A start-up is placing its first self-driving shopping carriers with customers in malls this year. Shoppers with prams, crutches or tired arms want their basket carried beside them. The product is a small indoor robot that follows a black line on the floor and carries a basket that lifts out. Staff supervise it, carry it to its start and park it under a counter.

The full basket may be snatched up in one hand. A broken bottle must not wet the electrics. With the power off, the robot must stay put on a ramp. It should stop before it touches anything in its path. One failed contact must not defeat the emergency stop.

The maker is a small equipment firm with lathes, mills, printers, presses and a welding bay. Its regular suppliers offer castings, mouldings, sheet work, extrusions, spinning, wire forms, rubber, timber, coating and circuit boards.

| Need | Target or limit |
|---|---|
| Volume | 20 a year |
| Cost | €2,000 each, with tooling spread over the first year |
| Basket | 5 kg, at least 20 litres |
| Phone and keys, kept apart | 0.5 kg |
| Speed | 0.65 m/s |
| Supply | 24 V on board, 30 W on average, 4 hours |
| Floor | smooth, ramps to 1:12, edges to 5 mm |
| Line | black tape, 25 mm wide |
| Gap to turn round in | 600 mm |
| Counter to park under | 550 mm |
| Mass, empty | at most 15 kg |
| Emergency stop | at least 400 mm above the floor |
| Spill held, on a ramp too | 1 litre |

---

**What the mall asks of it**

I estimate 12.6 kg empty, so 18.1 kg with 5 kg in the basket and 0.5 kg beside it. The hard cases are the loaded robot speeding up on a 1:12 ramp, the empty robot at a ramp's foot, and a full basket lifted by one handle. Below, x counts backward from the drive axle.

**Turning round in 600 mm**

1. *Two driven wheels on the centre line of a round body, steered by their speed difference.* A steered front wheel 195 mm ahead, turned 45°, puts the turning centre 195 mm to the side. A body of 225 mm radius then sweeps 2 × (195 + 225) = 840 mm. Driven wheels 150 mm behind the centre, with one castor in front, sweep 2 × (150 + 225) = 750 mm. Both are too wide.

2. *A castor at each end.* The empty robot's centre of mass is about 16 mm ahead of the axle and 160 mm high. Speeding up at 0.5 m/s² on the ramp shifts its line of action back by 160 × (0.083 + 0.051) = 21 mm, so it needs a rear support.

**Keeping the drive wheels on the floor**

3. *The rear castor is sprung.* Its wheel trails to 187 mm behind the axle, so a ramp's foot lifts it 187/12 = 15.6 mm. Fixed, it would lift the drive wheels. It has 18 mm of upward travel and 5 mm down. A 60 mm swinging arm would tilt the swivel by 15°; a carrier on two pins keeps it upright. The pins stand in line with the trailing wheel, so its load does not cock them.

4. *Soft springs.* Each gives 0.43 N/mm and is 28 mm compressed on the level, 24 N for the pair. At the ramp's foot they give 38 N, and the empty robot's drive wheels keep about 24 N.

5. *The battery stands over the front castor,* 137.5 mm ahead of the axle. Over the axle, its 1.4 kg would leave the centre of mass less than 1 mm ahead. The basket's centre is 40 mm ahead for the same reason. Loaded on the level, the front castor carries about 49 N.

**Pulling, and holding still**

6. *Torque.* The loaded robot on the ramp needs 14.7 N for the slope, 9 N to speed up and about 3.5 N for rolling: 27.2 × 0.0625 / 2 = 0.85 N m per wheel. I choose 24 V, 30 W motors with 51:1 planetary gearboxes, rated 1.5 N m and limited to 2.8 N m.

7. *Wheel support.* Each hub runs in its own 15 × 24 × 5 ball bearing in a milled 6061 block, so the roughly 50 N on each wheel goes into the block. The wheel's middle stands 10.5 mm outside that bearing's, and the gearbox's shaft takes this moment. Two set screws on the shaft's flat pass the torque; their hold at 2.8 N m is to be tested.

8. *Spring-applied brakes.* 0.05 N m × 51 gives about 2.5 N m at each wheel; the ramp asks 14.7 × 0.0625 / 2 = 0.46 N m. The price is that the robot cannot be pushed when off. It is carried.

**A body without a mould**

9. *Sheet, not a moulded shell.* A mould at perhaps €20,000 would put €1,000 on each of the first 20 robots, half the cost aim. The skirt is 1.5 mm 5052 aluminium, laser cut, rolled and welded. A 3 mm chassis and a 3 mm deck stand 167 mm apart on six turned pillars. Four screws let the skirt off downward, which bares wheels, battery and boards.

**Wet shopping over electrics**

10. *A loose pan on a deck with flush fixings.* A sealed deck would need gaskets and could not be emptied. The pan is spun from 1 mm stainless, which needs only a mandrel. It is 360 mm across and 39 mm deep inside, and has no hole. On the ramp it holds π × 18² × 2.4 = 2.4 litres.

11. *A stainless wire-cloth basket.* With 172 mm radius and 250 mm depth it holds 23 litres. Its two handles are 6 mm hard-drawn 304 wire. A full basket on one of them causes about 230 MPa, and a snatch that doubles the load 460 MPa, against a yield of 750 MPa. In 5 mm wire these would be 390 and 780 MPa.

**A stop within reach**

12. *Two posts.* A button on the deck would be about 230 mm high. Tubes of 40 × 2 mm beside the basket raise the stop button's top to 455 mm and hide its leads. A rim, a crossbar and a tray tie the posts together; the tray takes phone and keys. At 59 mm it is too narrow for a phone lying flat, so it is 48 mm deep: a phone 80 mm wide stands in it on its long edge, with its middle 8 mm below the top of the walls. The tray is 1.5 mm sheet, as its weight hangs behind the axle.

13. *Two relays in series,* each through its own contact of the stop button. The controller checks both at each start. A charger's plug also opens the relay circuit. The brakes' supply passes a second contact on each relay, in series, so that either relay closes them; through a single contact, one that stuck would leave them open.

**Seeing the line and what stands on it**

14. Seven reflex sensors at 12 mm pitch look down from 10 mm, 96 mm ahead of the axle; 25 mm tape covers at least two anywhere along the row. A hood keeps out most of the room's light. One ultrasonic sensor looks ahead. The controller also watches motor current, and stops when the wheels push with over 22 N for 0.1 s, not counting what speeding up the empty robot takes.

**Making twenty a year**

- Flat and bent sheet: laser cut, with plain bends; 5052, and 304 for the wheel rings and bearing retainers.
- Skirt, rim, tray walls and basket bands: laser cut, then rolled as strips of constant radius.
- Pillars, hubs, pins, sleeves, post feet and caps: turned from bar.
- Motor blocks and castor carrier: milled 6061.
- Posts: sawn 6063 tube. Springs: coiled from 1.4 mm wire. Circuit boards: made and populated by a supplier.
- Sensor hood and housing: PA12 powder printing, which needs no tool.
- Basket: 304 wire, bar and bought cloth, welded and electropolished.
- Bought: gear motors with brakes and encoders, wheels, castors, bearings, bushes, a 24 V 6 Ah lithium iron phosphate pack, buttons, switch, sensors and connectors.

**Leads**

The button leads run down inside the posts, through grommets, and are tied to pillars clear of the wheels. Slack in the posts lets the caps lift. Each motor has one eight-core cable for power, encoder and brake. A 10 A fuse and the main switch feed the control board.

**Assembly**

1. Build each drive on the bench and screw it to the chassis.
2. Fit the pins, rear carrier, springs and caps.
3. Fit the line sensors and control board.
4. Fit the front castor's bridge with the battery cradle, then the service panel and battery.
5. Screw post frame, obstacle sensor and pillars to the deck; stand it on the chassis and screw it from below.
6. Plug in and tie the leads from the side.
7. Raise the skirt, plugging in its lamp, and screw it from below.
8. Set in the pan and basket.

**Check against the brief**

| Target | Verdict |
|---|---|
| 20 a year, €2,000 | not costed; sheet, printing and bought drives avoid moulds, but parts, labour and tooling must be priced before release |
| 5 kg, 20 litres | met for a steady lift: 23 litres, handle at 230 of 750 MPa; a snatch that doubles the load reaches 460 MPa; snatching is to be tested |
| 0.5 kg apart | met: it takes about 3.8 kg in the tray to lift the empty robot's nose, and a phone up to 80 mm wide stands on edge in its 48 mm depth |
| 0.65 m/s | met on the level: it needs 100 rpm, and the motors reach 110 unloaded; to be tested on the ramp |
| 24 V, 30 W, 4 h | met by capacity: 24 × 6 / 30 = 4.8 h; average draw to be tested |
| 1:12 ramp | torque and brakes suffice, but the two weak spots below must be cured; speeding up there loaded counts as 27.2 - 12.6 × 0.5 = 21 N against the 22 N cut-off, so this and the grip are to be tested |
| 5 mm edge | missed from rest: the front castor asks 25 N empty and 28 N loaded, both over the 22 N cut-off, and the empty robot's tyres give only about 26 N; rolling over it is to be tested; a larger castor would not cure it, as the loaded drive wheels, with about 50 N on each, ask 2 × 50 × 0.39 = 39 N at the same edge, and a higher cut-off would push people harder, so a question to the buyer: may staff help the robot over when it has stopped at an edge? |
| 25 mm tape | two sensors over it anywhere along the row; tracking to be tested |
| 600 mm gap | met: 525 mm with the front castor swung fully out |
| 550 mm counter | met: 482 mm with handles down |
| 15 kg | met by estimate: 12.6 kg |
| Stop at 400 mm | met: 455 mm |
| One failed contact | to be tested: one relay cuts the motors' power fully, but the other leaves the 100 ohm path that fills the rail, 0.24 A at most, or about 0.2 N m at a wheel against the brake's 2.5 N m; either relay closes the brakes |
| 1 litre spill | met: 2.4 litres on the ramp; splashes past the pan are to be tested |
| Stays put when off | brakes suffice; tyre grip to be tested |
| Stops before touching | missed at the sides: the sensor covers only the middle, where it is to be tested, and the current limit acts after contact; a further ultrasonic sensor must look ahead on each side, and the three be tested over the full 450 mm, with shoes and crutch tips too, as they look out 186 mm above the floor; the place and aim of the two are still to be worked out, as skirt tabs and front pillars stand where they would go, and they must not halt the robot for the walls of a 600 mm gap |

Two weak spots remain. A full load centred more than about 60 mm behind the basket's middle can lift the front castor when the robot speeds up on a ramp. It must speed up more gently there; how gently is to be worked out, as the pan has only 4 mm of deck left in front of it. Over the crest of a 1:12 ramp the rear castor's 5 mm of droop runs out, and the robot rocks on its drive wheels. It needs 187/12 = 15.6 mm, so the guide pins' 12 mm shoulders must come down to about 1 mm.

The model that follows doesn't have the side sensors yet. They hold up its release, and so do the two weak spots and the buyer's answer about the edge.

design.py (build123d, millimetres) builds the pieces and their assembly, and ends with product, the parts list, where each made piece names the folder of its shop programs. Its other words: bodies: what moves as one, the first standing still; joins: how the copies of a body hold; joints: a tree, each at 0 in the pose drawn; holds_by: the pair that keeps a setting, or hand, or load; stops: copies that meet at the end of a range; rolls: how it runs on the floor; springs: their two ends; cables: drawn only; order: each copy with the way it comes from, and how far; show: about six seconds of the product at work; comes_out: pulls right out; slack: loose by nature, but captive; along: threaded on before the wire is fixed; in_place: wound, tied or threaded where it sits; carries: the load of its use; yearly: how many are made in a year; spec: the ratings, loads, sizes and flows of such a product; drives: what moves each axis; tools: tool points with their payload. Part 1 of 3:

FILE: design.py
"""Line-following shopping basket robot. It drives toward -x; its left side is -y."""
import math

from build123d import *


# Stock sheet, and the inside radius that it is bent to
PLATE = 3
SHEET, SHEET_BEND = 2, 2

# Metric fasteners, by thread diameter
PITCH = {3: 0.5, 4: 0.7, 5: 0.8, 8: 1.25, 10: 1.5}
CLEAR = {3: 3.4, 4: 4.5, 5: 5.5, 10: 10.5}
WIDE = {4: 5, 5: 6}  # for screws into welded or bent pieces
BUTTON_HEAD = {3: (5.7, 1.65, 2), 4: (7.6, 2.2, 2.5), 5: (9.5, 2.75, 3)}  # ISO 7380: across, high, key
CLINCH = {3: (4.2, 6.3, 1.5), 4: (5.4, 7.9, 2), 5: (6.4, 8.7, 2)}  # hole, across, high
LOCK_NUT = {4: (7, 3.2, 6.6, 5), 10: (16, 8.4, 15, 11.4)}  # ISO 10511: across flats, hexagon's height, collar, high
STUD_D, STUD_L = 5, 12  # flush-head clinch stud
COUNTERSINK = 6.7  # ISO 10642 M3
LEAD_IN = 0.5

# Skirt and deck
BASE_R = 225
CHASSIS_Z, DECK_Z = 35, 205
DECK_TOP = DECK_Z + PLATE
SKIRT_T, SKIRT_PLAY = 1.5, 0.5
SKIRT_Z = CHASSIS_Z - SHEET  # its lugs lie under the chassis: four screws let it off downward, which bares wheels, battery and boards
SKIRT_H = DECK_Z - SKIRT_PLAY - SKIRT_Z
ARCH_HALF, ARCH_SIDE, ARCH_RISE, ARCH_CORNER = 80, 37, 60, 5  # the front castor swings out through the arch
NOTCH_ANGLE, NOTCH_H = 20, 40
LAMP_ANGLE, LAMP_Z, LAMP_D, LAMP_HOLE = 191, 157, 8, 8.4  # the powder closes the hole to 8.2
WINDOW_ANGLE, WINDOW_H = 20, 34  # service window
LUG_W, LUG_FOOT, LUG_H, LUG_HOLE = 20, 34, 22, 24
LUG_R = math.sqrt((BASE_R - SKIRT_T) ** 2 - (LUG_W / 2) ** 2)
LUG_ANGLES = [62, 125, -125, -62]
TAB_COUNT, TAB_FOOT, TAB_LEG, TAB_LEAN = 6, 12, 16, 10  # under the deck, they centre the skirt's top

# Chassis
CHASSIS_R, CHASSIS_FRONT = 218, -165
CHASSIS_TOP = CHASSIS_Z + PLATE
PILLAR_D, PILLAR_L, PILLAR_THREAD, TOMMY_HOLE = 12, DECK_Z - CHASSIS_TOP, 12, 4
FRONT_PILLARS = [(-135, 120), (-135, -120)]
MIDDLE_PILLARS = [(45, 138), (45, -138)]
REAR_PILLARS = [(170, 92), (170, -92)]
PILLARS = FRONT_PILLARS + MIDDLE_PILLARS + REAR_PILLARS
WHEEL_NOTCH_L, WHEEL_NOTCH_Y = 130, 168
CASTOR_ROOM = 5

# Drive, measured along its axis from the gearbox's face
WHEEL_D, WHEEL_W, TRACK = 125, 30, 370
AXLE_Z = WHEEL_D / 2
MOTOR_Y = 154
MOTOR_D, GEARBOX_L, CAN_L = 42, 50, 67
BRAKE_D, BRAKE_L, ENCODER_D, ENCODER_L = 40, 18, 38, 14
BRAKE_Z = -GEARBOX_L - CAN_L
ENCODER_Z = BRAKE_Z - BRAKE_L
MOTOR_WAYS, MOTOR_PLUG_OUT, MOTOR_PLUG_Z = 8, 25, ENCODER_Z - ENCODER_L / 2
MOTOR_BOSS, MOTOR_BOSS_H, MOTOR_PCD, MOTOR_THREAD = 25, 2.5, 32, 8  # 42 mm planetary gearbox, four M4
SHAFT_D, SHAFT_L, SHAFT_FLAT, FLAT_L = 8, 22, 7, 16
BLOCK_W, BLOCK_TOP, BLOCK_T, BLOCK_CORNER = 76, 24, 16, 12
BLOCK_PILOT = MOTOR_BOSS + 0.2  # the gearbox lines up on the hub before it is screwed down
BLOCK_FOOT = AXLE_Z - CHASSIS_TOP
BLOCK_BOSS, BLOCK_L, BLOCK_LEAD_IN = 44, 23, 0.3
BLOCK_LIP, BLOCK_LIP_T, RETAINER_T = 22, 1.5, 1  # the hub's circlip passes through the lip
BLOCK_SCREWS, BLOCK_DOWELS, BLOCK_ROW, BLOCK_THREAD = 62, 44, 7, 11
DOWEL_D, DOWEL_L, DOWEL_IN, DOWEL_SEAT, DOWEL_HOLE = 4, 8, 5, 3.98, 4.2
BEARING_BORE, BEARING_D, BEARING_W = 15, 24, 5  # ball bearing 6802
BEARING_Z = BLOCK_L - BEARING_W
BEARING_SEAT = BEARING_D + 0.01  # H7: the outer ring's load stands still, so it slides in, and the bearing keeps its clearance
HUB_SEAT = BEARING_BORE + 0.005  # k5
SPACER_BORE, SPACER_T = 15.1, 2
CIRCLIP_GROOVE, CIRCLIP_SLOT, CIRCLIP_T = 14.3, 1.1, 1  # DIN 471, 15 x 1
CIRCLIP_Z = BEARING_Z - SPACER_T
HUB_START, HUB_NOSE, HUB_SHOULDER = 4, 14.9, 17.5
HUB_FLANGE, HUB_FLANGE_Z, HUB_FLANGE_T, HUB_PILOT_H, HUB_ACCESS = 50, 28, 6, 4, 8.5
HUB_FACE = HUB_FLANGE_Z + HUB_FLANGE_T
SET_SCREW_D, SET_SCREW_L, SET_SCREW_STEP, KEY_Z, KEY_HOLE = 3, 4, 4, 10.5, 8  # both screws stand on the shaft's flat, clear of its end
SET_SCREWS = [KEY_Z + side * SET_SCREW_STEP / 2 for side in (-1, 1)]
WHEEL_BORE, WHEEL_PCD, WHEEL_WEB, RIM_IN, RIM_OUT = 20, 40, 6, 100, 108
WHEEL_MID = TRACK / 2 - MOTOR_Y
WHEEL_RING_W, WHEEL_RING_T = 12, 1.5

# Castors: wheel, tread, height, trail, head, cup, fork sheet, hub, axle, stem, stem length
FRONT_CASTOR = dict(d=75, w=25, h=100, trail=30, head=44, cup=5, t=2.5, hub=29, axle=8, stem=10, stem_l=25)
REAR_CASTOR = dict(d=50, w=18, h=70, trail=22, head=36, cup=4, t=2, hub=22, axle=6, stem=8, stem_l=15)
FRONT_X, REAR_X, KING_PIN = -195, 165, 12

# Bridge over the front castor
BRIDGE_L, BRIDGE_IN, BRIDGE_W, BRIDGE_NOSE, BRIDGE_ROOT = 55, 150, 212, 18, 100
BRIDGE_T, BRIDGE_BEND = 4, 5
BRIDGE_X = CHASSIS_FRONT + BRIDGE_L / 2
BRIDGE_H = FRONT_CASTOR["h"] - CHASSIS_TOP
BRIDGE_HOLES = (33, 194)

# Sprung rear castor, which keeps the drive wheels on an uneven floor
# The foot of a 1:12 ramp lifts it 15.6, and a mat of 10 under the front castor 11.3.
TRAVEL, DROOP, GUIDE_SPAN = 18, 5, 128
GUIDE_BACK = REAR_CASTOR["trail"]  # the guides stand beside the trailing wheel, so that its load doesn't cock them
CARRIER_T, CARRIER_END, CARRIER_NOSE = 8, 14, 18
CARRIER_Z = REAR_CASTOR["h"]
GUIDE_D, BUSH_D, BUSH_L = 10, 12, 10  # PTFE-lined wrapped bush, ISO 3547
SLEEVE_D, SLEEVE_PRESS, SLEEVE_RELIEF, SLEEVE_L, SLEEVE_BELOW, SLEEVE_FLANGE, SLEEVE_FLANGE_T = 16, 0.05, 0.2, 55, 15, 22, 2
SLEEVE_Z = CARRIER_Z - SLEEVE_BELOW
GUIDE_PLAY, GUIDE_BASE, GUIDE_THREAD, GUIDE_TOP_THREAD = 0.15, 16, 11, 9  # the pins stand on laser-cut plate
GUIDE_SHOULDER = SLEEVE_Z - DROOP - CHASSIS_TOP
GUIDE_L = GUIDE_SHOULDER + DROOP + SLEEVE_L + TRAVEL
SPRING_CAP_SPIGOT, SPRING_CAP_T = 2, 3
# The pair gives 24 N on a level floor and 40 N on the upper stop; 49 N would lift the empty robot's drive wheels.
# With the battery they hold the nose down with 7 N m, and their 30 N m/rad right the loaded robot against 27 of its weight.
# With 5 kg in the basket and 5 N in the tray, the front castor carries 49 N on the level, and 18 N speeding up at 0.5 m/s2 on a 1:12 ramp.
SPRING_D, SPRING_WIRE, SPRING_COILS, SPRING_FREE = 20, 1.4, 14, 78
SPRING_Z = CARRIER_Z + CARRIER_T + SLEEVE_FLANGE_T
SPRING_L = CHASSIS_TOP + GUIDE_L + SPRING_CAP_SPIGOT - SPRING_Z

# Battery: it stands on the castor bridge, where its weight keeps the nose down
BATTERY_X, BATTERY_W, BATTERY_L, BATTERY_H, BATTERY_EDGE = BRIDGE_X, 65, 150, 75, 5
BRIDGE_Z = FRONT_CASTOR["h"]  # the underside of its top
CRADLE_Z = BRIDGE_Z + BRIDGE_T
BATTERY_Z = CRADLE_Z + SHEET
BATTERY_PLUG_Y, BATTERY_PLUG_Z, BATTERY_PLUG_H, BATTERY_POLES = 40, 45, 16, 7.2  # XT60, in its back
CRADLE_L, CRADLE_LIP, CRADLE_PLAY = 142, 15, 1
CRADLE_SIDE_LIP, CRADLE_END_LIP, CRADLE_STUD, CRADLE_STUD_SPAN = 50, 22, 4, 76
STRAP_W, STRAP_T = 20, 1.5
STRAP_SPAN = BRIDGE_ROOT + STRAP_W  # one on each side of the bridge's nose

# Service panel behind the window
PANEL_ANGLE, PANEL_R, PANEL_Z = 44, 215, 90
PANEL_W, PANEL_H, PANEL_FOOT, PANEL_HOLES, PANEL_HOLE_IN, PANEL_STEP = 84, 74, 26, 56, 17, 25
SWITCH_HOLE, FUSE_D, JACK_D, PANEL_PLAY = 20, 12, 12, 0.2

# Boards
PCB_T = 1.6
BOARD_X, BOARD_W, BOARD_L, BOARD_HOLES, STANDOFF_L = -66, 74, 200, (64, 95), 25
BOARD_Z = CHASSIS_TOP + STANDOFF_L
PCB_HOLE, PCB_CORNER = 3.2, 3
XH_PITCH, XH_SOCKET_H, XH_PLUG_H = 2.5, 7, 10  # JST XH
VH_PITCH, VH_WAYS, VH_HOLE, VH_PLUG_H = 3.96, 3, 1.7, 14  # JST VH
SOCKETS = dict(power=(29, 80), charge=(29, 42), right=(29, 18), left=(29, -18), stop=(29, -78), line=(-29, -70), lamp=(-29, -14), sonar=(-29, 16), start=(-29, 78))
LINE_X, LINE_W, LINE_L, LINE_HOLES = -86, 34, 104, 92
EYES, EYE_PITCH, EYE_ROW, LINE_SOCKET = 7, 12, -10, 9
EYE_PEG, EYE_PEGS, EYE_H = 2.5, 3.8, 7  # TCRT5000, which sees to 15
EYE_Z = 10  # lens to floor: 6.6 at the crest of a 1:12 ramp, 13.4 at its foot
LINE_Z = EYE_Z + EYE_H + PCB_T  # the board's back
HOOD_Z, HOOD_WALL, HOOD_PLAY, HOOD_BOSS, PLUG_SLOT = 8, 2, 1, 9, (12, 30)

# Obstacle sensor in the skirt's notch
SENSOR_R, SENSOR_W, SENSOR_H, SENSOR_BACK, SENSOR_WALL = 222, 74, 38, -194, 2.5
SENSOR_Z = DECK_Z - SENSOR_H / 2
SENSOR_SCREW_X, SENSOR_SCREWS, INSERT_D, INSERT_L = -202, 60, 4, 6
SONAR_X, SONAR_W, SONAR_H, SONAR_HOLES = -208, 45, 20, (41, 16)
SONAR_CAN, SONAR_CAN_L, SONAR_SPAN, SONAR_SCREW = 16, 12, 26, 2.2

# Posts, rim and tray
POST_D, POST_WALL, POST_H, POST_R, POST_ANGLE = 40, 2, 225, 200, 66
POST_X, POST_Y = POST_R * math.cos(math.radians(POST_ANGLE)), POST_R * math.sin(math.radians(POST_ANGLE))
POST_SPIGOT, FOOT_H, FOOT_L, FOOT_SCREWS, FOOT_THREAD = 35.7, 5, 18, 26, 11
CABLE_BORE, FOOT_RECESS, FOOT_RECESS_H = 12, 17, 3
CAP_H, CAP_EDGE = 3, 1
CAP_L, CAP_TOP, CAP_BORE, CAP_SCREW = 15, 3, 29.5, 9
TUBE_L = POST_H - FOOT_H - CAP_H
POST_TOP = DECK_TOP + POST_H
STOP_D, STOP_COLLAR, STOP_COLLAR_H, STOP_HEAD, STOP_RISE, STOP_TRAVEL, STOP_DEEP = 16, 24, 5, 30, 22, 4, 34
START_D, START_HEAD, START_BUTTON, START_TRAVEL, START_DEEP = 19, 22, 18, 2.5, 37
SHELF_R, RIM_H, CROSSBAR_R = 221, 40, 198
TRAY_T, TRAY_H, TRAY_Z = 1.5, 50, 355  # deep enough for a phone to stand on edge
FIT_UP = 0.1  # gap left for welding

# Pan and basket; heights in the basket count from its foot
BASKET_X, BASKET_TURN = -40, 30
PAN_R, PAN_H, PAN_T, PAN_CORNER = 180, 40, 1, 3
PEG_D, PEG_L, PEG_FLANGE, PEG_FLANGE_T = 6, 10, 7.5, 0.8  # weld pin, ISO 13918 UT
PEG_SPAN, PEG_HOLE = 344, 9  # what creeps under the pan drains here, through the wheels' notches
BASKET_Z = DECK_TOP + PAN_T
BASKET_H, RING_WIRE, HOOP_Z, HOOP_WIRE = 258, 5, 132, 2.5
MESH_R, MESH_T, MESH_PITCH = 172, 0.8, 6  # woven wire cloth, whose wires are square, run without their crimp and cross in one layer
MESH_MID, MESH_OUT = MESH_R + MESH_T / 2, MESH_R + MESH_T
MESH_LAP, MESH_BEND = 2 * MESH_PITCH, 1.2  # floor and wall each lie two meshes deep on the band
RING_R = MESH_OUT + RING_WIRE / 2
FLOOR_R, FLOOR_WIRE, FLOOR_WIRE_Z = MESH_OUT - FIT_UP, 4, 5
FLOOR_Z = FLOOR_WIRE_Z + (FLOOR_WIRE + MESH_T) / 2  # the cloth's middle
MESH_Z = math.ceil(FLOOR_Z + MESH_BEND + MESH_LAP)  # the wall starts over the floor's turned-up edge
MESH_H = BASKET_H + MESH_T - MESH_Z
MESH_COLUMNS, MESH_ROWS = int(2 * math.pi * MESH_MID / MESH_PITCH), math.ceil(MESH_H / MESH_PITCH)
FLOOR_ROWS = 2 * int(MESH_R / MESH_PITCH) + 1
BAND_H, BAND_T = MESH_Z + MESH_LAP, 1.5  # the band lies in the pan
COVER_H, COVER_T = 12, 1
COVER_Z = MESH_Z - COVER_H / 2
STAY_W, STAY_T = 6, 2
STAY_L = BASKET_H - RING_WIRE / 2 - BAND_H
SEAM_L = BASKET_H + HOOP_WIRE / 2 - COVER_Z
SEAM_R = math.sqrt(MESH_R**2 - (STAY_W / 2) ** 2) - STAY_T / 2
SEAM_ANGLE = math.degrees(math.asin((STAY_W / 2 + FIT_UP) / MESH_R))  # the hoops and the cover band end at the seam strip's edges
LOOP_WIRE, LOOP_W, LOOP_LEG, LOOP_ANGLE = 2.5, 11, 38, 20
LOOP_R = RING_R + (RING_WIRE + LOOP_WIRE) / 2
LOOP_KNEE, LOOP_CRANK, LOOP_BEND = 10, 30, 4  # under the top ring its legs bend in to the mesh
LOOP_IN = LOOP_R - math.sqrt((MESH_OUT + LOOP_WIRE / 2) ** 2 - (LOOP_W / 2) ** 2)
LOOP_SHIN = LOOP_IN / math.tan(math.radians(LOOP_CRANK))
# The bails are hard-drawn 304 wire, EN 10088-3 1.4301 +C1000, and no weld softens them: it yields at 750 MPa, and the full basket on one bail asks 230, or 460 when a snatch doubles the load
BAIL_WIRE, BAIL_R, BAIL_BEND, BAIL_HOOK, BAIL_HOOK_Y = 6, 191, 9, 18, 155
BAIL_LIFT = (RING_WIRE + BAIL_WIRE) / 2 + 0.2
BAIL_AXIS = LOOP_R * math.sin(math.radians(LOOP_ANGLE))
GRIP_WIRE, GRIP_PITCH, GRIP_R, GRIP_X = 1.6, 2.4, 6, 180
GRIP_TIGHT = (BAIL_WIRE + GRIP_WIRE) / 2
GRIP_TAPER = [(GRIP_TIGHT + k * (GRIP_R - GRIP_TIGHT) / 4, 1.5 if k else 2) for k in range(4)]  # radius, turns
GRIP_COILS = [*GRIP_TAPER, (GRIP_R, 30), *reversed(GRIP_TAPER)]
GRIP_L = GRIP_PITCH * sum(turns for _, turns in GRIP_COILS)
GRIP_RISE = math.sqrt((GRIP_R + (GRIP_WIRE + RING_WIRE) / 2) ** 2 - (GRIP_X - RING_R) ** 2)  # the grip lies on the top ring
BAIL_TILT = math.degrees(math.asin((GRIP_RISE - BAIL_LIFT) / (GRIP_X - BAIL_AXIS)))

# Harness
POWER_LEAD = 2.4  # AWG 16, 1.25 mm2, in JST VH contacts SVH-41T-P1.1, which take AWG 20 to 16 and bear 10 A on it
CHARGE_LEAD = 1.6  # AWG 22, 0.33 mm2, in JST XH contacts SXH-001T-P0.6, which take AWG 28 to 22 and bear 3 A on it
BUTTON_LEAD = 1.4  # AWG 24, in the same XH contacts
MOTOR_CABLE = 5  # two cores of AWG 22 for the motor, six of AWG 26 for encoder and brake, in the same XH contacts
BUTTON_TABS, BUNDLE, TIE_Z, TIE_W, TIE_T = 9, 3.6, 140, 3.6, 1.2
SLACK_R, SLACK_TURNS, SLACK_END = 12, 2, 25  # coiled in the post, so that its cap lifts 70 mm
LAMP_BOW = (-176, -108)  # the lamp's leads are tied to a pillar, clear of the castor; their bow lets the skirt drop far enough to bare that tie
GROMMET_BORE, GROMMET_FLANGE, GROMMET_T = 8, 16, 2

UP = (Align.CENTER, Align.CENTER, Align.MIN)
DOWN = (Align.CENTER, Align.CENTER, Align.MAX)
CORNER = (Align.MIN, Align.MIN)
FLIP = Rot(180, 0, 0)


def polar(r, angle):
    return r * math.cos(math.radians(angle)), r * math.sin(math.radians(angle))


def grid(dx, dy, x=0, nx=2, ny=2):
    return [(x + (i - (nx - 1) / 2) * dx, (j - (ny - 1) / 2) * dy) for i in range(nx) for j in range(ny)]


def meets_post(r, post_r):
    """Degrees between a post's centre and where a circle of radius r about the same point runs into the post."""
    return math.degrees(math.acos((r**2 + post_r**2 - (POST_D / 2 + FIT_UP) ** 2) / (2 * r * post_r)))


POSTS = [(POST_X, POST_Y), (POST_X, -POST_Y)]
FOOT_HOLES = [(x + side * FOOT_SCREWS / 2, y) for x, y in POSTS for side in (-1, 1)]
LUG_SCREWS = [polar(LUG_R - LUG_HOLE, a) for a in LUG_ANGLES]
PEGS = grid(0, PEG_SPAN, BASKET_X, nx=1)
GUIDES = grid(0, GUIDE_SPAN, REAR_X + GUIDE_BACK, nx=1)
BRIDGE_SCREWS = grid(*BRIDGE_HOLES, BRIDGE_X)
BLOCK_SCREW_HOLES = grid(BLOCK_SCREWS, 2 * (MOTOR_Y + BLOCK_ROW))
CRADLE_STUDS = grid(0, CRADLE_STUD_SPAN, BATTERY_X, nx=1)
PANEL_SCREWS = [tuple(Vector(PANEL_R - PANEL_HOLE_IN, side * PANEL_HOLES / 2).rotate(Axis.Z, PANEL_ANGLE))[:2] for side in (-1, 1)]
STANDOFFS = grid(*BOARD_HOLES, BOARD_X, ny=3)
HOOD_SCREWS = grid(0, LINE_HOLES, LINE_X, nx=1)
SENSOR_HOLES = grid(0, SENSOR_SCREWS, SENSOR_SCREW_X, nx=1)
SHELF_ANGLE = POST_ANGLE - meets_post(SHELF_R - SHEET, POST_R)
CROSSBAR_ANGLE = math.degrees(math.atan2(POST_Y, POST_X - BASKET_X)) - meets_post(CROSSBAR_R + SHEET, math.hypot(POST_X - BASKET_X, POST_Y))


def holes(d, points):
    """Round holes in the sketch that is open."""
    with Locations(*points):
        Circle(d / 2, mode=Mode.SUBTRACT)


def tap_drill_depth(d, depth):
    return depth + 3 * PITCH[d]


def tapped(d, depth):
    """A blind tapped hole down from each of the open locations."""
    Cylinder(d / 2, depth, align=DOWN, mode=Mode.SUBTRACT)
    Cylinder((d - PITCH[d]) / 2, tap_drill_depth(d, depth), align=DOWN, mode=Mode.SUBTRACT)


def rims(part, d, z):
    """The circular edges of diameter d at height z."""
    return part.edges().filter_by(GeomType.CIRCLE).filter_by(lambda e: abs(2 * e.radius - d) < 0.005 and abs(e.arc_center.Z - z) < 0.005 and abs(e.normal().Z) > 0.99)


def upstand(height):
    """Section of a flange in sheet: its bend starts at x = 0 and turns up."""
    outer = SHEET_BEND + SHEET
    with BuildSketch(mode=Mode.PRIVATE) as section:
        with Locations((0, outer)):
            Circle(outer)
            Circle(SHEET_BEND, mode=Mode.SUBTRACT)
        Rectangle(outer, outer, align=CORNER, mode=Mode.INTERSECT)
        with Locations((SHEET_BEND, outer)):
            Rectangle(SHEET, height - outer, align=CORNER)
    return section.sketch


def rolled_strip(inner, t, height, half_angle):
    """A strip rolled about z, to both sides of +x."""
    with BuildPart() as strip:
        with BuildSketch(Plane.XZ.rotated((0, 0, -half_angle))):
            with Locations((inner, 0)):
                Rectangle(t, height, align=CORNER)
        revolve(axis=Axis.Z, revolution_arc=2 * half_angle)
    return strip.part


def wire(path, d):
    with BuildPart() as rod:
        with BuildSketch(Plane(path @ 0, z_dir=path % 0)):
            Circle(d / 2)
        sweep(path=path)
    return rod.part


# ---------------------------------------------------------------- skirt, chassis and deck


def make_skirt():
    """Rolled, and butt welded at the back."""
    with BuildPart() as skirt:
        Cylinder(BASE_R, SKIRT_H, align=UP)
        Cylinder(BASE_R - SKIRT_T, SKIRT_H, align=UP, mode=Mode.SUBTRACT)
        spread = ARCH_HALF / math.sqrt(BASE_R**2 - ARCH_HALF**2)
        for reach in (0.8 * BASE_R, 1.1 * BASE_R):  # the arch widens outward, so that its edge is square to the sheet
            with BuildSketch(Plane.YZ.offset(-reach)):
                with BuildLine():
                    half = reach * spread
                    Polyline((-half, ARCH_SIDE), (-half, -1), (half, -1), (half, ARCH_SIDE))
                    EllipticalCenterArc((0, ARCH_SIDE), half, ARCH_RISE, start_angle=0, arc_size=180)
                make_face()
        loft(ruled=True, mode=Mode.SUBTRACT)
        fillet(skirt.edges().group_by(Axis.Z)[0].filter_by(lambda e: e.length < 2 * SKIRT_T), ARCH_CORNER)
        for middle, angle, z, height in ((180, NOTCH_ANGLE, SKIRT_H - NOTCH_H, NOTCH_H), (PANEL_ANGLE, WINDOW_ANGLE, PANEL_Z - SKIRT_Z - WINDOW_H / 2, WINDOW_H)):
            with BuildSketch(Plane.XZ.rotated((0, 0, middle - angle / 2))):
                with Locations((BASE_R - 2 * SKIRT_T, z)):
                    Rectangle(3 * SKIRT_T, height, align=CORNER)
            revolve(axis=Axis.Z, revolution_arc=angle, mode=Mode.SUBTRACT)
        with Locations(Rot(0, 0, LAMP_ANGLE) * Pos(BASE_R, 0, LAMP_Z - SKIRT_Z) * Rot(0, 90, 0)):
            Cylinder(LAMP_HOLE / 2, 4 * SKIRT_T, mode=Mode.SUBTRACT)
    return skirt.part


def make_lug():
    """Welded inside the skirt"""
    start = -SHEET_BEND - SHEET
    with BuildPart() as lug:
        with BuildSketch(Plane.XZ):
            with Locations((-LUG_FOOT, 0)):
                Rectangle(LUG_FOOT + start, SHEET, align=CORNER)
            with Locations((start, 0)):
                add(upstand(LUG_H))
        extrude(amount=LUG_W / 2, both=True)
        with Locations((-LUG_HOLE, 0)):
            Hole(WIDE[4] / 2)
    return lug.part


def make_skirt_tab():
    """Welded under the deck; its leg leans in, and leads the skirt on"""
    outer = SHEET_BEND + SHEET
    with BuildPart() as tab:
        with BuildSketch(Plane.XZ):
            with BuildLine():
                bend = CenterArc((-outer, outer), SHEET_BEND + SHEET / 2, -90, 90 + TAB_LEAN)
                PolarLine(bend @ 0, TAB_FOOT, 180)
                PolarLine(bend @ 1, TAB_LEG, 90 + TAB_LEAN)
            trace(line_width=SHEET)
        extrude(amount=LUG_W / 2, both=True)
    return tab.part


def castor_sweep(c):
    return c["trail"] + c["d"] / 2 + CASTOR_ROOM


def make_chassis():
    with BuildPart() as chassis:
        with BuildSketch() as plan:
            Circle(CHASSIS_R)
            with Locations((CHASSIS_FRONT, 0)):
                Rectangle(CHASSIS_R, 2 * CHASSIS_R, align=(Align.MAX, Align.CENTER), mode=Mode.SUBTRACT)
            holes(2 * castor_sweep(FRONT_CASTOR), [(FRONT_X, 0)])
            with Locations((CHASSIS_R, 0)):
                SlotCenterToCenter(2 * (CHASSIS_R - REAR_X), 2 * castor_sweep(REAR_CASTOR), mode=Mode.SUBTRACT)
            with Locations((0, CHASSIS_R), (0, -CHASSIS_R)):
                Rectangle(WHEEL_NOTCH_L, 2 * (CHASSIS_R - WHEEL_NOTCH_Y), mode=Mode.SUBTRACT)
            fillet([v for v in plan.vertices() if v.Y and abs(v.X - REAR_X) > 1], PLATE)
            holes(CLEAR[5], PILLARS + GUIDES + BLOCK_SCREW_HOLES)
            holes(WIDE[5], BRIDGE_SCREWS)
            holes(DOWEL_HOLE, grid(BLOCK_DOWELS, 2 * (MOTOR_Y + BLOCK_ROW)))
            holes(CLEAR[4], PANEL_SCREWS)
            holes(CLINCH[4][0], LUG_SCREWS)
            holes(CLEAR[3], STANDOFFS)
            holes(CLINCH[3][0], HOOD_SCREWS)
            with Locations((LINE_X + LINE_SOCKET, 0)):
                RectangleRounded(*PLUG_SLOT, PLATE, mode=Mode.SUBTRACT)
        extrude(amount=PLATE)
    return chassis.part


def make_pillar():
    with BuildPart() as pillar:
        Cylinder(PILLAR_D / 2, PILLAR_L, align=UP)
        chamfer(pillar.edges().filter_by(GeomType.CIRCLE), LEAD_IN)
        with Locations(Pos(0, 0, PILLAR_L), FLIP):
            tapped(5, PILLAR_THREAD)
        with Locations(Pos(0, 0, PILLAR_L / 2) * Rot(0, 90, 0)):  # a bar turns it tight on the deck's stud
            Cylinder(TOMMY_HOLE / 2, 2 * PILLAR_D, mode=Mode.SUBTRACT)
    return pillar.part


def make_deck():
    """A closed roof over the electrics: its studs are pressed in flush, and coated with it."""
    with BuildPart() as deck:
        with BuildSketch():
            Circle(BASE_R)
            holes(STUD_D, PILLARS)
            holes(WIDE[5], FOOT_HOLES)
            holes(PEG_HOLE, PEGS)
            holes(CABLE_BORE, POSTS)
        extrude(amount=PLATE)
        with Locations(*[(x, y, PLATE) for x, y in SENSOR_HOLES]):
            CounterSinkHole(CLEAR[3] / 2, COUNTERSINK / 2, counter_sink_angle=90)
    return deck.part


# ---------------------------------------------------------------- drive: z is the axle, outward; +y points to the floor


def block_outline():
    with BuildSketch(mode=Mode.PRIVATE) as outline:
        with Locations((0, -BLOCK_TOP)):
            Rectangle(BLOCK_W, BLOCK_TOP + BLOCK_FOOT, align=(Align.CENTER, Align.MIN))
        fillet(outline.vertices().group_by(Axis.Y)[0], BLOCK_CORNER)
    return outline.sketch


def make_motor_block():
    with BuildPart() as block:
        extrude(block_outline(), BLOCK_T, dir=(0, 0, 1))
        Cylinder(BLOCK_BOSS / 2, BLOCK_L, align=UP)
        Hole(BLOCK_LIP / 2)
        Cylinder(BLOCK_PILOT / 2, BEARING_Z - BLOCK_LIP_T, align=UP, mode=Mode.SUBTRACT)
        with Locations((0, 0, BEARING_Z)):
            Cylinder(BEARING_SEAT / 2, BEARING_W, align=UP, mode=Mode.SUBTRACT)
        chamfer(rims(block, BLOCK_PILOT, 0), BLOCK_LEAD_IN)
        chamfer(rims(block, BEARING_SEAT, BLOCK_L), LEAD_IN)
        with PolarLocations(MOTOR_PCD / 2, 4, 45):
            Hole(CLEAR[4] / 2)
        with Locations(*[Pos(x, BLOCK_FOOT, BLOCK_ROW) * Rot(-90, 0, 0) for x in (-BLOCK_SCREWS / 2, BLOCK_SCREWS / 2)]):
            tapped(5, BLOCK_THREAD)
        with Locations(*[Pos(x, BLOCK_FOOT, BLOCK_ROW) * Rot(-90, 0, 0) for x in (-BLOCK_DOWELS / 2, BLOCK_DOWELS / 2)]):
            Cylinder(DOWEL_SEAT / 2, DOWEL_IN + 1, align=DOWN, mode=Mode.SUBTRACT)
        with Locations(Pos(0, 0, KEY_Z) * Rot(90, 0, 0)):  # the key reaches the hub's set screws from above
            Cylinder(KEY_HOLE / 2, BLOCK_TOP, align=UP, mode=Mode.SUBTRACT)
    return block.part


HUB_STEPS = [  # diameter, from, to
    (HUB_NOSE, HUB_START, CIRCLIP_Z - CIRCLIP_SLOT),
    (CIRCLIP_GROOVE, CIRCLIP_Z - CIRCLIP_SLOT, CIRCLIP_Z),
    (HUB_SEAT, CIRCLIP_Z, BEARING_Z + BEARING_W),
    (HUB_SHOULDER, BEARING_Z + BEARING_W, HUB_FLANGE_Z),
    (HUB_FLANGE, HUB_FLANGE_Z, HUB_FACE),
    (WHEEL_BORE - 0.05, HUB_FACE, HUB_FACE + HUB_PILOT_H),
]


def make_hub():
    with BuildPart() as hub:
        for d, start, end in HUB_STEPS:
            with Locations((0, 0, start)):
                Cylinder(d / 2, end - start, align=UP)
        pilot, _, top = HUB_STEPS[-1]
        Hole(SHAFT_D / 2)
        chamfer(rims(hub, HUB_NOSE, HUB_START) + rims(hub, SHAFT_D, HUB_START) + rims(hub, HUB_FLANGE, HUB_FLANGE_Z) + rims(hub, HUB_FLANGE, HUB_FACE) + rims(hub, pilot, top), LEAD_IN)
        with PolarLocations(WHEEL_PCD / 2, 4):
            Hole(4 / 2)
        with PolarLocations(MOTOR_PCD / 2, 4, 45):  # the gearbox screws go in through the flange
            Hole(HUB_ACCESS / 2)
        with Locations(*[Pos(0, 0, z) * Rot(90, 0, 0) for z in SET_SCREWS]):
            Cylinder(SET_SCREW_D / 2, HUB_NOSE, align=UP, mode=Mode.SUBTRACT)
    return hub.part


def make_bearing_spacer():
    """Bears on the inner ring only, and keeps the circlip's lugs off the outer one."""
    with BuildPart() as spacer:
        Cylinder(HUB_SHOULDER / 2, SPACER_T, align=UP)
        Hole(SPACER_BORE / 2)
    return spacer.part


def make_bearing_retainer():
    """Under the heads of the gearbox screws, it keeps the outer ring against the block's lip."""
    with BuildPart() as retainer:
        with BuildSketch():
            Circle(BLOCK_BOSS / 2)
            Circle(BLOCK_LIP / 2, mode=Mode.SUBTRACT)
            with PolarLocations(MOTOR_PCD / 2, 4, 45):
                Circle(CLEAR[4] / 2, mode=Mode.SUBTRACT)
        extrude(amount=RETAINER_T)
    return retainer.part


def make_wheel_ring():
    """Spreads the four screws' force over the wheel's nylon web."""
    with BuildPart() as ring:
        with BuildSketch():
            Circle((WHEEL_PCD + WHEEL_RING_W) / 2)
            Circle((WHEEL_PCD - WHEEL_RING_W) / 2, mode=Mode.SUBTRACT)
            with PolarLocations(WHEEL_PCD / 2, 4):
                Circle(CLEAR[4] / 2, mode=Mode.SUBTRACT)
        extrude(amount=WHEEL_RING_T)
    return ring.part


def make_gearbox():
    with BuildPart() as box:
        Cylinder(MOTOR_D / 2, GEARBOX_L, align=DOWN)
        chamfer(box.edges().filter_by(GeomType.CIRCLE), 0.4)
        Cylinder(MOTOR_BOSS / 2, MOTOR_BOSS_H, align=UP)
        with PolarLocations(MOTOR_PCD / 2, 4, 45):
            Cylinder(4 / 2, MOTOR_THREAD, align=DOWN, mode=Mode.SUBTRACT)
        Cylinder(SHAFT_D / 2 + 0.1, 2 * MOTOR_THREAD, mode=Mode.SUBTRACT)
    return box.part


def make_motor():
    with BuildPart() as motor:
        with Locations((0, 0, -GEARBOX_L)):
            Cylinder(MOTOR_D / 2 - 0.1, CAN_L, align=DOWN)
        fillet(motor.edges().group_by(Axis.Z)[0], 1.2)
    return motor.part


def make_brake():
    """On the motor's rear shaft, as the gear motor is sold: springs close it, and 24 V opens it."""
    with BuildPart() as brake:
        with Locations((0, 0, BRAKE_Z)):
            Cylinder(BRAKE_D / 2, BRAKE_L, align=DOWN)
        chamfer(brake.edges().filter_by(GeomType.CIRCLE), 0.4)
    return brake.part


def make_encoder():
    """Magnetic encoder under its dust cap; the JST XH plug for motor, brake and encoder stands on top."""
    length = XH_PITCH * (MOTOR_WAYS - 1)
    with BuildPart() as encoder:
        with Locations((0, 0, ENCODER_Z)):
            Cylinder(ENCODER_D / 2, ENCODER_L, align=DOWN)
        fillet(encoder.edges().group_by(Axis.Z)[0], 1)
        with Locations(Pos(0, 0, MOTOR_PLUG_Z) * Rot(90, 0, 0)):
            Box(length + 4.9, 5.75, MOTOR_PLUG_OUT + XH_SOCKET_H - XH_PLUG_H, align=UP)
            Box(length + 3.2, 4.1, MOTOR_PLUG_OUT, align=UP)
    return encoder.part


def make_motor_shaft():
    with BuildPart() as shaft:
        with Locations((0, 0, -MOTOR_THREAD)):
            Cylinder(SHAFT_D / 2, SHAFT_L + MOTOR_THREAD, align=UP)
        chamfer(shaft.edges().group_by(Axis.Z)[-1], 0.4)
        with Locations((0, -SHAFT_FLAT, SHAFT_L)):
            Box(SHAFT_D, SHAFT_D, FLAT_L, align=DOWN, mode=Mode.SUBTRACT)
    return shaft.part


def make_bearing_inner():
    with BuildPart() as ring:
        Cylinder(17.9 / 2, BEARING_W, align=UP)
        Hole(BEARING_BORE / 2)
    return ring.part


def make_bearing_outer():
    with BuildPart() as ring:
        Cylinder(BEARING_D / 2, BEARING_W, align=UP)
        chamfer(ring.edges().filter_by(GeomType.CIRCLE), 0.3)
        Hole(18.3 / 2)
    return ring.part


def make_circlip():
    inner, lug, gap = CIRCLIP_GROOVE / 2, 3.6, 3.3
    with BuildPart() as ring:
        with BuildSketch():
            with Locations((0, 0.45)):
                Circle(inner + 1.75)
            Rectangle(3 * gap, inner + lug, align=(Align.CENTER, Align.MAX))
            Circle(inner + lug, mode=Mode.INTERSECT)
            Circle(inner, mode=Mode.SUBTRACT)
            Rectangle(gap, 2 * inner, align=(Align.CENTER, Align.MAX), mode=Mode.SUBTRACT)
            holes(1.7, [(-gap, -8.4), (gap, -8.4)])
        extrude(amount=CIRCLIP_T)
    return ring.part


def make_wheel():
    with BuildPart() as wheel:
        with Locations((0, 0, WHEEL_MID)):
            Cylinder(RIM_OUT / 2, WHEEL_W)
            Cylinder(RIM_IN / 2, WHEEL_W, mode=Mode.SUBTRACT)
        with BuildSketch(Plane.XY.offset(HUB_FACE)):
            Circle(RIM_IN / 2)
            Circle(WHEEL_BORE / 2, mode=Mode.SUBTRACT)
            with PolarLocations(WHEEL_PCD / 2, 4):
                Circle(CLEAR[4] / 2, mode=Mode.SUBTRACT)
            with PolarLocations(0.375 * RIM_IN, 8, 22.5):
                Circle(0.085 * RIM_IN, mode=Mode.SUBTRACT)
        extrude(amount=WHEEL_WEB)
    return wheel.part


def make_tyre():
    with BuildPart() as tyre:
        with Locations((0, 0, WHEEL_MID)):
            Cylinder(WHEEL_D / 2, WHEEL_W)
        fillet(tyre.edges().filter_by(GeomType.CIRCLE), WHEEL_W / 6)
        Hole(RIM_OUT / 2)
    return tyre.part


# ---------------------------------------------------------------- castors


def castor_axle(c):
    return Pos(c["trail"], 0, c["d"] / 2 - c["h"]) * Rot(90, 0, 0)


def make_castor_head(c):
    with BuildPart() as head:
        Cylinder(c["head"] / 2, c["cup"], align=DOWN)
        fillet(head.edges().sort_by(Axis.Z)[-1], c["cup"] / 2)
        Cylinder(KING_PIN / 2, c["cup"] + c["t"] + 2.4, align=DOWN)
        with Locations((0, 0, -c["cup"] - c["t"] - 0.4)):
            Cylinder(KING_PIN / 2 + 2.5, 2, align=DOWN)  # the king pin's riveted end
        Cylinder(c["stem"] / 2, c["stem_l"], align=UP)
        chamfer(head.edges().sort_by(Axis.Z)[-1], 1)
    return head.part


def make_castor_fork(c):
    top, outside = -c["cup"] - 0.2, c["hub"] + 2 * c["t"]
    with BuildPart() as fork:
        with BuildSketch(Plane.XY.offset(top)):
            Circle(c["head"] / 2)
            Rectangle(0.7 * c["head"], outside)
        extrude(amount=-c["t"])
        with BuildSketch(Plane.XZ.offset(c["hub"] / 2), Plane.XZ.offset(-outside / 2)):
            with BuildLine():
                eye = CenterArc((c["trail"], c["d"] / 2 - c["h"]), 1.3 * c["axle"], 215, 170)
                Polyline(eye @ 1, (0.35 * c["head"], top - c["t"]), (-0.35 * c["head"], top - c["t"]), eye @ 0)
            make_face()
        extrude(amount=c["t"])
        with Locations(castor_axle(c)):
            Cylinder(0.85 * c["axle"], outside + 0.8 * c["axle"])  # axle heads
            Cylinder(0.85 * c["axle"], c["hub"], mode=Mode.SUBTRACT)
            Cylinder(c["axle"] / 2, c["hub"])
        Cylinder(KING_PIN / 2 + 0.1, 2 * (c["t"] - top), mode=Mode.SUBTRACT)
    return fork.part


def make_castor_wheel(c):
    with BuildPart() as wheel:
        with Locations(castor_axle(c)):
            Cylinder(c["d"] / 2, c["w"])
            fillet(wheel.edges().filter_by(GeomType.CIRCLE), 0.2 * c["w"])
            Cylinder(0.37 * c["d"], c["w"], mode=Mode.SUBTRACT)
            Cylinder(0.37 * c["d"], c["w"] / 2)  # web
            Cylinder(1.15 * c["axle"], c["hub"] - 0.4)
            Cylinder(c["axle"] / 2 + 0.1, c["hub"], mode=Mode.SUBTRACT)
    return wheel.part


def bridge_nose():
    """The bridge's top runs forward in a nose to the castor's stem."""
    with BuildSketch(mode=Mode.PRIVATE) as nose:
        with BuildLine():
            tip = CenterArc((FRONT_X - BRIDGE_X, 0), BRIDGE_NOSE, 140, 80)
            Polyline(tip @ 1, (-BRIDGE_L / 2, -BRIDGE_ROOT / 2), (-BRIDGE_L / 2, BRIDGE_ROOT / 2), tip @ 0)
        make_face()
        holes(CLEAR[10], [(FRONT_X - BRIDGE_X, 0)])
    return nose.sketch


def make_castor_bridge():
    leg, low, high = (BRIDGE_IN + BRIDGE_T) / 2, BRIDGE_T / 2, BRIDGE_H + BRIDGE_T / 2
    with BuildPart() as bridge:
        with BuildSketch(Plane.YZ):
            with BuildLine():
                FilletPolyline((-BRIDGE_W / 2, low), (-leg, low), (-leg, high), (leg, high), (leg, low), (BRIDGE_W / 2, low), radius=BRIDGE_BEND + BRIDGE_T / 2)
            trace(line_width=BRIDGE_T)
        extrude(amount=BRIDGE_L / 2, both=True)
        with BuildSketch(Plane.XY.offset(BRIDGE_H)):
            add(bridge_nose())
        extrude(amount=BRIDGE_T, dir=(0, 0, 1))
        with Locations(*grid(*BRIDGE_HOLES)):
            Hole(CLINCH[5][0] / 2)
        with GridLocations(0, CRADLE_STUD_SPAN, 1, 2):
            Hole(CLEAR[CRADLE_STUD] / 2)
    return bridge.part


def carrier_outline():
    with BuildSketch(mode=Mode.PRIVATE) as plan:
        Polygon((CARRIER_END - CARRIER_NOSE, 0), (GUIDE_BACK, -GUIDE_SPAN / 2), (GUIDE_BACK, GUIDE_SPAN / 2), align=None)
        offset(amount=CARRIER_END)
    return plan.sketch


def make_castor_carrier():
    with BuildPart() as carrier:
        extrude(carrier_outline(), CARRIER_T, dir=(0, 0, 1))
        Hole(REAR_CASTOR["stem"] / 2)
        with Locations(*grid(0, GUIDE_SPAN, GUIDE_BACK, nx=1)):
            Hole(SLEEVE_D / 2)
        chamfer(rims(carrier, SLEEVE_D, CARRIER_T), LEAD_IN)
    return carrier.part


def make_guide_pin():
    with BuildPart() as pin:
        Cylinder(GUIDE_BASE / 2, GUIDE_SHOULDER, align=UP)
        Cylinder((GUIDE_D - GUIDE_PLAY) / 2, GUIDE_L, align=UP)
        chamfer(rims(pin, GUIDE_BASE, 0) + rims(pin, GUIDE_D - GUIDE_PLAY, GUIDE_L), LEAD_IN)
        with Locations(FLIP):
            tapped(5, GUIDE_THREAD)
        with Locations((0, 0, GUIDE_L)):
            tapped(4, GUIDE_TOP_THREAD)
    return pin.part


def make_guide_sleeve():
    """A bush at each end; it meets the pin's shoulder at one end of its travel, and the spring cap at the other."""
    slim = SLEEVE_D - SLEEVE_RELIEF
    with BuildPart() as sleeve:
        Cylinder(slim / 2, SLEEVE_L, align=UP)
        with Locations((0, 0, SLEEVE_BELOW)):
            Cylinder((SLEEVE_D + SLEEVE_PRESS) / 2, CARRIER_T, align=UP)
        with Locations((0, 0, SLEEVE_BELOW + CARRIER_T)):
            Cylinder(SLEEVE_FLANGE / 2, SLEEVE_FLANGE_T, align=UP)
        Hole(BUSH_D / 2)
        chamfer([rim for d in (slim, BUSH_D) for z in (0, SLEEVE_L) for rim in rims(sleeve, d, z)], LEAD_IN)
    return sleeve.part


def make_guide_bush():
    with BuildPart() as bush:
        Cylinder(BUSH_D / 2, BUSH_L, align=UP)
        Hole(GUIDE_D / 2)
        chamfer(bush.edges().filter_by(GeomType.CIRCLE), 0.2)
    return bush.part


def make_spring_cap():
    with BuildPart() as cap:
        Cylinder(SLEEVE_D / 2, SPRING_CAP_SPIGOT, align=UP)
        with Locations((0, 0, SPRING_CAP_SPIGOT)):
            Cylinder(SLEEVE_FLANGE / 2, SPRING_CAP_T, align=UP)
        chamfer(rims(cap, SLEEVE_D, 0), LEAD_IN)
        Hole(CLEAR[4] / 2)
    return cap.part


def make_spring():
    with BuildPart() as spring:
        Cylinder(SPRING_D / 2, SPRING_L, align=UP)
        Hole(SPRING_D / 2 - SPRING_WIRE)
    return spring.part


# ---------------------------------------------------------------- battery and service panel

CRADLE_SIDE_BEND = BATTERY_W / 2 + CRADLE_PLAY - SHEET_BEND
CRADLE_END_BEND = BATTERY_L / 2 + CRADLE_PLAY - SHEET_BEND


def cradle_base():
    with BuildSketch(mode=Mode.PRIVATE) as base:
        RectangleRounded(BRIDGE_L, CRADLE_L, PLATE)
        Rectangle(2 * CRADLE_SIDE_BEND, CRADLE_SIDE_LIP)
        Rectangle(CRADLE_END_LIP, 2 * CRADLE_END_BEND)
        holes(CRADLE_STUD, grid(0, CRADLE_STUD_SPAN, nx=1))
    return base.sketch


def make_battery_cradle():
    with BuildPart() as cradle:
        extrude(cradle_base(), SHEET, dir=(0, 0, 1))
        for turns, start, width in (((0, 180), CRADLE_SIDE_BEND, CRADLE_SIDE_LIP), ((90, 270), CRADLE_END_BEND, CRADLE_END_LIP)):
            with BuildSketch(*[Plane.XZ.rotated((0, 0, a)) for a in turns]):
                with Locations((start, 0)):
                    add(upstand(CRADLE_LIP))
            extrude(amount=width / 2, both=True)
    return cradle.part


def make_battery():
    with BuildPart() as battery:
        Box(BATTERY_W, BATTERY_L, BATTERY_H, align=UP)
        fillet(battery.edges(), BATTERY_EDGE)
    return battery.part


def make_battery_plug():
    with BuildPart() as plug:
        with BuildSketch() as outline:
            Rectangle(15.6, 8)
            chamfer(outline.vertices().group_by(Axis.X)[0], 2.5)  # the key
        extrude(amount=BATTERY_PLUG_H)
    return plug.part


def make_battery_strap():
    """Round the battery, its cradle and the castor bridge."""
    foot = BATTERY_Z - BRIDGE_Z
    top = foot + BATTERY_H
    side = [(BRIDGE_L / 2, 0), (BATTERY_W / 2, foot + BATTERY_EDGE / 2), (BATTERY_W / 2, top)]
    with BuildPart() as strap:
        with BuildSketch(Plane.XZ) as loop:
            Polygon(*side, *[(-x, z) for x, z in reversed(side)], align=None)
            fillet(loop.vertices().group_by(Axis.Y)[-1], BATTERY_EDGE)
            inside = loop.sketch_local
            offset(amount=STRAP_T)
            add(inside, mode=Mode.SUBTRACT)
            with Locations((0, top + STRAP_T)):
                Rectangle(BATTERY_W - 2 * BATTERY_EDGE, STRAP_T, align=(Align.CENTER, Align.MIN))  # hook-and-loop lap
        extrude(amount=STRAP_W / 2, both=True)
    return strap.part


PANEL_CUTOUTS = [(-PANEL_STEP, SWITCH_HOLE), (0, FUSE_D + PANEL_PLAY), (PANEL_STEP, JACK_D + PANEL_PLAY)]


def make_service_panel():
    start = -SHEET_BEND - SHEET
    with BuildPart() as panel:
        with BuildSketch(Plane.XZ):
            with Locations((-PANEL_FOOT, 0)):
                Rectangle(PANEL_FOOT + start, SHEET, align=CORNER)
            with Locations((start, 0)):
                add(upstand(PANEL_H))
        extrude(amount=PANEL_W / 2, both=True)
        fillet(panel.edges().filter_by(Axis.X).group_by(Axis.Z)[-1] + panel.edges().filter_by(Axis.Z).group_by(Axis.X)[0], PLATE)
        with Locations(*grid(0, PANEL_HOLES, -PANEL_HOLE_IN, nx=1)):
            Hole(CLINCH[4][0] / 2)
        with BuildSketch(Plane.YZ):
            for y, d in PANEL_CUTOUTS:
                with Locations((y, PANEL_Z - CHASSIS_TOP)):
                    Circle(d / 2)
        extrude(amount=-SHEET, mode=Mode.SUBTRACT)
    return panel.part


SWITCH_DEEP, SWITCH_TABS, ROCKER_D = 22, 7, 16.6
FUSE_DEEP, FUSE_TABS = 34, 7
JACK_DEEP, JACK_TABS = 18, 4


def tabs(pitch, depth, length, width=2.8, count=2):
    """A row of terminals behind a panel part."""
    with Locations((0, 0, length - depth)), GridLocations(pitch, 0, count, 1):
        Box(0.8, width, length, align=DOWN)


def make_switch_body():
    r = SWITCH_HOLE / 2 - 0.15
    with BuildPart() as body:
        Cylinder(23 / 2, 2, align=UP)
        fillet(body.edges().group_by(Axis.Z)[-1], 1)
        Cylinder(r, 14, align=DOWN)
        with BuildSketch(Plane.YZ):  # two sprung wings snap behind the panel
            Polygon((r - 1, -SHEET), (r + 0.15, -SHEET), (r + 0.75, -SHEET - 0.4), (r - 0.2, -13), (r - 1, -13), align=None)
            mirror(about=Plane.YZ)
        extrude(amount=2.5, both=True)
        Sphere(ROCKER_D / 2 + 0.2, mode=Mode.SUBTRACT)
        tabs(SWITCH_TABS, SWITCH_DEEP, 8, 4.8)
    return body.part


def make_switch_rocker():
    with BuildPart() as rocker:
        with Locations(Rot(0, 10, 0)):
            Sphere(ROCKER_D / 2)
            with BuildSketch(Plane.XZ.rotated((0, 10, 0))):
                Polygon((-ROCKER_D, -4), (ROCKER_D, -4), (ROCKER_D, 4.7), (0, 1.8), (-ROCKER_D, 4.7), align=None)
        extrude(amount=ROCKER_D, both=True, mode=Mode.INTERSECT)
    return rocker.part

def make_fuse_holder():
    with BuildPart() as holder:
        Cylinder(15 / 2, 2, align=UP)
        Cylinder(11 / 2, 6, align=UP)  # screw cap
        with Locations((0, 0, 6)):
            Box(1.2, 11, 2, mode=Mode.SUBTRACT)
        Cylinder(FUSE_D / 2, 12, align=DOWN)
        Cylinder(FUSE_D / 2 - 1, FUSE_DEEP - 6, align=DOWN)
        tabs(FUSE_TABS, FUSE_DEEP, 6, 4.8)
    return holder.part


def make_charge_socket():
    with BuildPart() as socket:
        Cylinder(13.8 / 2, 2, align=UP)
        chamfer(socket.edges().group_by(Axis.Z)[-1], 0.5)
        Cylinder(JACK_D / 2, JACK_DEEP - 4, align=DOWN)
        with Locations((0, 0, 2)):
            Cylinder(6.3 / 2, 10, align=DOWN, mode=Mode.SUBTRACT)
        with Locations((0, 0, 1)):
            Cylinder(2.45 / 2, 10, align=DOWN)  # centre pin for a 5.5 x 2.5 plug
        tabs(JACK_TABS, JACK_DEEP, 4, 2.2, 3)  # sleeve, centre pin, and a contact that leaves the sleeve when a plug is in
    return socket.part


# ---------------------------------------------------------------- boards and sensors


def bare_board(width, length, mounting, peg_d, pegs):
    with BuildPart() as board:
        with BuildSketch():
            RectangleRounded(width, length, PCB_CORNER)
            holes(PCB_HOLE, mounting)
            holes(peg_d, pegs)
        extrude(amount=PCB_T)
    return board.part


def make_control_board():
    x, y = SOCKETS["power"]
    return bare_board(BOARD_W, BOARD_L, grid(*BOARD_HOLES, ny=3), VH_HOLE, [(x, y + way) for _, way in grid(0, VH_PITCH, nx=1, ny=VH_WAYS)])


def make_line_board():
    return bare_board(LINE_W, LINE_L, grid(0, LINE_HOLES, nx=1), EYE_PEG, [(x, y + side * EYE_PEGS / 2) for x, y in grid(0, EYE_PITCH, EYE_ROW, 1, EYES) for side in (-1, 1)])


def make_socket(ways):
    """JST XH header, with its two key slots; the pins run along y."""
    length = XH_PITCH * (ways - 1)
    with BuildPart() as socket:
        Box(5.75, length + 4.9, XH_SOCKET_H, align=UP)
        with Locations((0, 0, 2)):
            Box(4.2, length + 3.3, XH_SOCKET_H, align=UP, mode=Mode.SUBTRACT)
            with Locations((2.5, -length / 2), (2.5, length / 2)):
                Box(1.5, 1.2, XH_SOCKET_H, align=UP, mode=Mode.SUBTRACT)
    return socket.part


def make_plug(ways):
    length = XH_PITCH * (ways - 1)
    with BuildPart() as plug:
        with Locations((0, 0, 2)):
            Box(4.1, length + 3.2, XH_PLUG_H - 2, align=UP)
            with Locations((2.3, -length / 2), (2.3, length / 2)):
                Box(1, 1, XH_PLUG_H - 2, align=UP)  # keys
        with Locations((0, 0, XH_PLUG_H)):
            Box(4.1, length + 4.8, 1, align=DOWN)  # finger grip
    return plug.part


def make_power_socket():
    """JST VH header with its locking wall."""
    length = VH_PITCH * (VH_WAYS - 1)
    with BuildPart() as socket:
        Box(8.5, length + 3.9, 3.2, align=UP)
        with Locations((3.5, 0, 0)):
            Box(1.5, length + 1.5, 9.4, align=UP)
    return socket.part


def make_power_plug():
    with BuildPart() as plug:
        with Locations((-0.75, 0, 3.2)):
            Box(6.9, VH_PITCH * (VH_WAYS - 1) + 3.9, VH_PLUG_H - 3.2, align=UP)
        with Locations((3.5, 0, 9.5)):
            Box(3, VH_PITCH, VH_PLUG_H - 9.5, align=UP)  # latch
    return plug.part


def make_sensor_hood():
    """Keeps the room's light off the line sensors; z = 0 lies against the chassis."""
    width, length, depth = LINE_W + 2 * HOOD_PLAY, LINE_L + 2 * HOOD_PLAY, CHASSIS_Z - HOOD_Z
    with BuildPart() as hood:
        with BuildSketch():
            RectangleRounded(width + 2 * HOOD_WALL, length + 2 * HOOD_WALL, PCB_CORNER + HOOD_WALL)
        extrude(amount=-depth)
        chamfer(hood.edges().group_by(Axis.Z)[0], 0.8)
        with BuildSketch(Plane.XY.offset(-HOOD_WALL)):
            RectangleRounded(width, length, PCB_CORNER)
        extrude(amount=-depth, mode=Mode.SUBTRACT)
        with GridLocations(0, LINE_HOLES, 1, 2):
            Cylinder(HOOD_BOSS / 2, CHASSIS_Z - LINE_Z, align=DOWN)
            Hole(CLEAR[3] / 2)
        with BuildSketch():
            with Locations((LINE_SOCKET, 0)):
                RectangleRounded(*PLUG_SLOT, PLATE)
            with Locations((BOARD_X - BOARD_HOLES[0] / 2 - LINE_X, 0)):
                Circle(BUTTON_HEAD[3][0] / 2 + HOOD_PLAY / 2)  # room for the head of a standoff's screw
        extrude(amount=-HOOD_WALL, mode=Mode.SUBTRACT)
    return hood.part


def make_sensor_housing():
    """Hangs under the deck; its face follows the skirt and fills the notch."""
    with BuildPart() as housing:
        with BuildSketch():
            Circle(SENSOR_R)
            with Locations((SENSOR_BACK, 0)):
                Rectangle(SENSOR_R, SENSOR_W, align=(Align.MAX, Align.CENTER), mode=Mode.INTERSECT)
        extrude(amount=SENSOR_H / 2, both=True)
        with BuildSketch(Plane.YZ.offset(SENSOR_BACK)):
            RectangleRounded(SONAR_W + 4, SENSOR_H - 2 * SENSOR_WALL, 2)
        extrude(amount=SONAR_X - SENSOR_BACK, mode=Mode.SUBTRACT)
        with BuildSketch(Plane.YZ.offset(SONAR_X)):
            with GridLocations(SONAR_SPAN, 0, 2, 1):
                Circle(SONAR_CAN / 2 + 0.3)
        extrude(amount=-2 * SONAR_CAN_L, mode=Mode.SUBTRACT)
        with BuildSketch(Plane.YZ.offset(SONAR_X)):
            with GridLocations(*SONAR_HOLES, 2, 2):
                Circle(0.4 * SONAR_SCREW)
        extrude(amount=-7, mode=Mode.SUBTRACT)
        with Locations(*[(x, y, SENSOR_H / 2) for x, y in SENSOR_HOLES]):
            Cylinder(INSERT_D / 2, INSERT_L + 1.5, align=DOWN, mode=Mode.SUBTRACT)
    return housing.part


SONAR_PLUG_H = 10


def make_sonar():
    """Ultrasonic module: z = 0 is its board's face, the transducers look along -z."""
    with BuildPart() as sonar:
        with BuildSketch():
            Rectangle(SONAR_W, SONAR_H)
            holes(SONAR_SCREW + 0.2, grid(*SONAR_HOLES))
        extrude(amount=PCB_T)
        with GridLocations(SONAR_SPAN, 0, 2, 1):
            Cylinder(SONAR_CAN / 2, SONAR_CAN_L, align=DOWN)
            with Locations((0, 0, -SONAR_CAN_L)):
                Cylinder(SONAR_CAN / 2 - 1.5, 1, mode=Mode.SUBTRACT)
        Box(12.4, 5.75, XH_SOCKET_H, align=UP)  # four-way socket
        Box(10.7, 4.1, SONAR_PLUG_H, align=UP)  # and plug
    return sonar.part


LAMP_BARREL, LAMP_DEEP, LAMP_LEAD, LAMP_LEADS = 18, 22, 1.3, 3


def make_lamp():
    with BuildPart() as lamp:
        Cylinder(LAMP_D / 2 + 1, 2, align=UP)
        fillet(lamp.edges().group_by(Axis.Z)[-1], 1.5)
        Cylinder(LAMP_D / 2, LAMP_BARREL, align=DOWN)
        with GridLocations(LAMP_LEADS, 0, 2, 1):
            Cylinder(LAMP_LEAD / 2, LAMP_DEEP, align=DOWN)
    return lamp.part


# ---------------------------------------------------------------- posts, rim and tray


def make_post():
    with BuildPart() as post:
        Cylinder(POST_D / 2, TUBE_L, align=UP)
        Hole(POST_D / 2 - POST_WALL)
        with Locations(Pos(0, 0, TUBE_L + CAP_H - CAP_SCREW) * Rot(0, 90, 0)):
            Cylinder(CLEAR[3] / 2, POST_D, align=UP, mode=Mode.SUBTRACT)
    return post.part


def make_post_foot():
    with BuildPart() as foot:
        Cylinder(POST_D / 2, FOOT_H, align=UP)
        Cylinder(POST_SPIGOT / 2, FOOT_L, align=UP)
        Hole(CABLE_BORE / 2)
        Cylinder(FOOT_RECESS / 2, FOOT_RECESS_H, align=UP, mode=Mode.SUBTRACT)  # over the grommet's flange
        chamfer(rims(foot, POST_SPIGOT, FOOT_L) + rims(foot, CABLE_BORE, FOOT_L), LEAD_IN)
        with Locations(FLIP), GridLocations(FOOT_SCREWS, 0, 2, 1):
            tapped(5, FOOT_THREAD)
    return foot.part


def post_cap(button_d):
    """z = 0 is its top."""
    with BuildPart() as cap:
        Cylinder(POST_D / 2, CAP_H, align=DOWN)
        Cylinder(POST_SPIGOT / 2, CAP_L, align=DOWN)
        chamfer(rims(cap, POST_D, 0), CAP_EDGE)
        chamfer(rims(cap, POST_SPIGOT, -CAP_L), LEAD_IN)
        with Locations((0, 0, -CAP_TOP)):
            Cylinder(CAP_BORE / 2, CAP_L, align=DOWN, mode=Mode.SUBTRACT)
        Hole((button_d + PANEL_PLAY) / 2)
        with Locations(Pos(0, 0, -CAP_SCREW) * Rot(0, 90, 0)):
            Cylinder(3 / 2, POST_D, align=UP, mode=Mode.SUBTRACT)
    return cap.part


def make_stop_cap():
    return post_cap(STOP_D)


def make_start_cap():
    return post_cap(START_D)


def make_rim():
    return rolled_strip(SHELF_R - SHEET, SHEET, RIM_H, SHELF_ANGLE)


def make_tray_wall():
    return rolled_strip(SHELF_R - SHEET, TRAY_T, TRAY_H, SHELF_ANGLE)


def make_crossbar():
    """Bowed round the basket; it is the tray's inner wall."""
    return rolled_strip(CROSSBAR_R + SHEET - TRAY_T, TRAY_T, TRAY_H, CROSSBAR_ANGLE)
